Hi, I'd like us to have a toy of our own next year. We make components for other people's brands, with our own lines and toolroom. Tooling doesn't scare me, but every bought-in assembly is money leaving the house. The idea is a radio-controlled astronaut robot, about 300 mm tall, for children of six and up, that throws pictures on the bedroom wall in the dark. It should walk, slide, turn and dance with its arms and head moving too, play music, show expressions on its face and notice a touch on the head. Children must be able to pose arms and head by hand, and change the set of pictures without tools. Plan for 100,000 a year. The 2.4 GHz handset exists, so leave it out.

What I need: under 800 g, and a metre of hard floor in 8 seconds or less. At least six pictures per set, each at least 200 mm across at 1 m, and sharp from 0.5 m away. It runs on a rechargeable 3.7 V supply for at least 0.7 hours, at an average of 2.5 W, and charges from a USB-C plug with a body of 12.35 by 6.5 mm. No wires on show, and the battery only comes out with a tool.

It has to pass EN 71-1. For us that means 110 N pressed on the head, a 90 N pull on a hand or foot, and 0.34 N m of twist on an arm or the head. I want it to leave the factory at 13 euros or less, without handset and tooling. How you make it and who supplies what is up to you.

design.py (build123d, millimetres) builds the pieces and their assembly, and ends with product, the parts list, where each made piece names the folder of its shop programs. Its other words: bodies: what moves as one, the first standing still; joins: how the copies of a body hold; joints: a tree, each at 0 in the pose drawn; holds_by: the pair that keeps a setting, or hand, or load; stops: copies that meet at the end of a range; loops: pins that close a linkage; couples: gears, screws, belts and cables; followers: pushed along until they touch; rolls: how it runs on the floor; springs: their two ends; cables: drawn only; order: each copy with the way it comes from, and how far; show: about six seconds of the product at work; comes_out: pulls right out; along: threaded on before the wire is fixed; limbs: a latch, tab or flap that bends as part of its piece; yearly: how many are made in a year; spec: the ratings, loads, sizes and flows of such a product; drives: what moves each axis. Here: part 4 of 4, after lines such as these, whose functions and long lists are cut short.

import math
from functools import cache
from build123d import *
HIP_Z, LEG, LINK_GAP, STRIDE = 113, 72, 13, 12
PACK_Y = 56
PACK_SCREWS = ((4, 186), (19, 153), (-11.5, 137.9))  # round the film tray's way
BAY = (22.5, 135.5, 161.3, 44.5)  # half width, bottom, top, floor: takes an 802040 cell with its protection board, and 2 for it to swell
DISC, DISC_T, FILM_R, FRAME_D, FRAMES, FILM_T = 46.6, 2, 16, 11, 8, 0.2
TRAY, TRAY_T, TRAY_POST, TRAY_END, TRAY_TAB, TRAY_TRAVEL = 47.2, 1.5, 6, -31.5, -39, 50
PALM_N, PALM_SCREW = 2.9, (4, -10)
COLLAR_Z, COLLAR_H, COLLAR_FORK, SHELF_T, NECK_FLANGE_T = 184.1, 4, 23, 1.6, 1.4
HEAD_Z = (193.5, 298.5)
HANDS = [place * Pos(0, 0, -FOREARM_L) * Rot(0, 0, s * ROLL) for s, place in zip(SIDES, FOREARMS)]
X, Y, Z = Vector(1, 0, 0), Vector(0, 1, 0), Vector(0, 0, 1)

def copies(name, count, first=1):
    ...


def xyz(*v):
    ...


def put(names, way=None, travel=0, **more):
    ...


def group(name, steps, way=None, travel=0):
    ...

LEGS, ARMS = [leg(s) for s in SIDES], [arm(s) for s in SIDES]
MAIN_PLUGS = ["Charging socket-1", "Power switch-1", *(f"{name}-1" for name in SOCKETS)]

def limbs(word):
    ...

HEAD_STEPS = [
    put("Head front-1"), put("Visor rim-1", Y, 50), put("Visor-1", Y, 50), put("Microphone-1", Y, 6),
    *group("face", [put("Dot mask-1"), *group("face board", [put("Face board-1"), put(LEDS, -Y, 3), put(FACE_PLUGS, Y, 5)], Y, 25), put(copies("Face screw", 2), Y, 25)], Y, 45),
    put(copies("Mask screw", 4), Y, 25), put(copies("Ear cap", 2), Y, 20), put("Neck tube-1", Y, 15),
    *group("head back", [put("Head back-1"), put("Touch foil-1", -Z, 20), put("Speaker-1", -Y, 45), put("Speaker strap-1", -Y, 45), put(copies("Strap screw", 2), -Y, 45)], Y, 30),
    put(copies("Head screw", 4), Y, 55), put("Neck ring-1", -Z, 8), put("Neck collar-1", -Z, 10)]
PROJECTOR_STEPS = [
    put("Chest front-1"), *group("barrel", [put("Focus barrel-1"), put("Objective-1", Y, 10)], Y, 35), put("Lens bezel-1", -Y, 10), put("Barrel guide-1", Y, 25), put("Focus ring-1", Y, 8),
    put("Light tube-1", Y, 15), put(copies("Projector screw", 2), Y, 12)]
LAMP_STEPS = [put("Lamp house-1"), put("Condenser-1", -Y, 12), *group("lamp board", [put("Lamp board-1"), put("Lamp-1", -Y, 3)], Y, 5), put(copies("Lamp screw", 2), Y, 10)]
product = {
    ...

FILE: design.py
    # Gears, clutches and friction rings are greased as they go in. The handset and the controller's program are left out
    "order": [
        put("Chest back-1"),
        *group("hips", [put("Hip frame-1"), *(put(c, -Y, 12) for c in ("Rocker-1", "Rocker washer-1", "Rocker screw-1", copies("Centring spring", 2)))], -Y, 30), put(copies("Frame screw", 4), -Y, 15),
        *ARMS[1]["order"], put("@right arm", -Y, 45), *ARMS[0]["order"], put("@left arm", -Y, 45),
        # The collar's fork is slid onto the crank's peg, and the head is swung about that peg into its bearings
        {"group": "head", "steps": HEAD_STEPS}, put("@head", turn={"at": xyz(COLLAR_FORK, 0, COLLAR_Z), "axis": xyz(Z), "angle": 20}, path=[xyz(-X * 4.5), xyz(-Y * 60)]),
        *group("projector", PROJECTOR_STEPS, -Y, 80), put(copies("Chest screw", 4), Y, 45), put("Waist band-1", -Z, 50),
        *limbs("order")[:len(LEGS) * len(LEGS[0]["order"])],
        put("Pelvis front-1", -Y, 35), put("Pelvis back-1", Y, 35), put(copies("Pelvis screw", 2), Y, 40),
        *group("lamp", LAMP_STEPS, Y, 15), *group("main board", [put("Main board-1"), put(MAIN_PLUGS, Y, 5)], Y, 25),
        put("Backpack-1", Y, 45), put(copies("Backpack screw", len(PACK_SCREWS)), Y, 35), put("Cell-1", Y, 15), put("Cell plug-1", Y, 15),
        {"group": "door", "steps": [put("Battery door-1"), put("Cell pad-1", -Y, 4)]},
        put("@door", turn={"at": xyz(0, PACK_Y, BAY[1]), "axis": xyz(-X), "angle": 25}, path=[xyz(0, 1.5, 3), xyz(Y * 12)]), put(copies("Door screw", 2), Y, 12),
        *group("tray", [put("Film tray-1"), *group("film", [put("Film disc-1"), put("Film-1", -Y, 3)], Y, 5)], -X, TRAY_TRAVEL),
    ],
    "show": [
        {"move": {"left hip": STRIDE, "roll": 30}, "seconds": 0.5}, {"move": {"left hip": -STRIDE, "roll": 75}, "seconds": 0.7}, {"move": {"left hip": 0, "roll": 105}, "seconds": 0.5},
        {"move": {"left shoulder": 90, "right shoulder": 90, "left elbow": -20, "right elbow": -20, "neck": 40}, "seconds": 1.2},
        {"move": {"left shoulder": 0, "left elbow": 20, "neck": -40, "roll": 0}, "seconds": 1.2},
        {"move": {"right shoulder": 0, "left elbow": 0, "right elbow": 0, "neck": 0}, "seconds": 0.8},
        {"move": {"tray": 35}, "seconds": 0.5}, {"move": {"tray": 0}, "seconds": 0.5}, {"light": True, "seconds": 0.4}, {"move": {"film": 360 / FRAMES, "focus": 30}, "seconds": 0.9},
    ],
    # At 0.6 of yield a leg bears about 60 N sideways at its foot, and an arm 25 N across its end
    "spec": {"grams": 650, "size": [None, None, 300], "volts": 3.7, "watts": 2.5, "run_hours": 0.7,
             "loads": [{"on": "Head front-1", "newtons": 110, "way": xyz(-Z), "at": xyz(0, -4, HEAD_Z[1])},
                       {"on": "Left palm outer-1", "newtons": 90, "way": xyz(-Plane(HANDS[0]).z_dir), "at": xyz((HANDS[0] * Pos(0, 0, PALM_SCREW[1])).position)},
                       *({"joint": joint, "newton_metres": 0.34} for joint in ("left shoulder", "neck"))]},
}
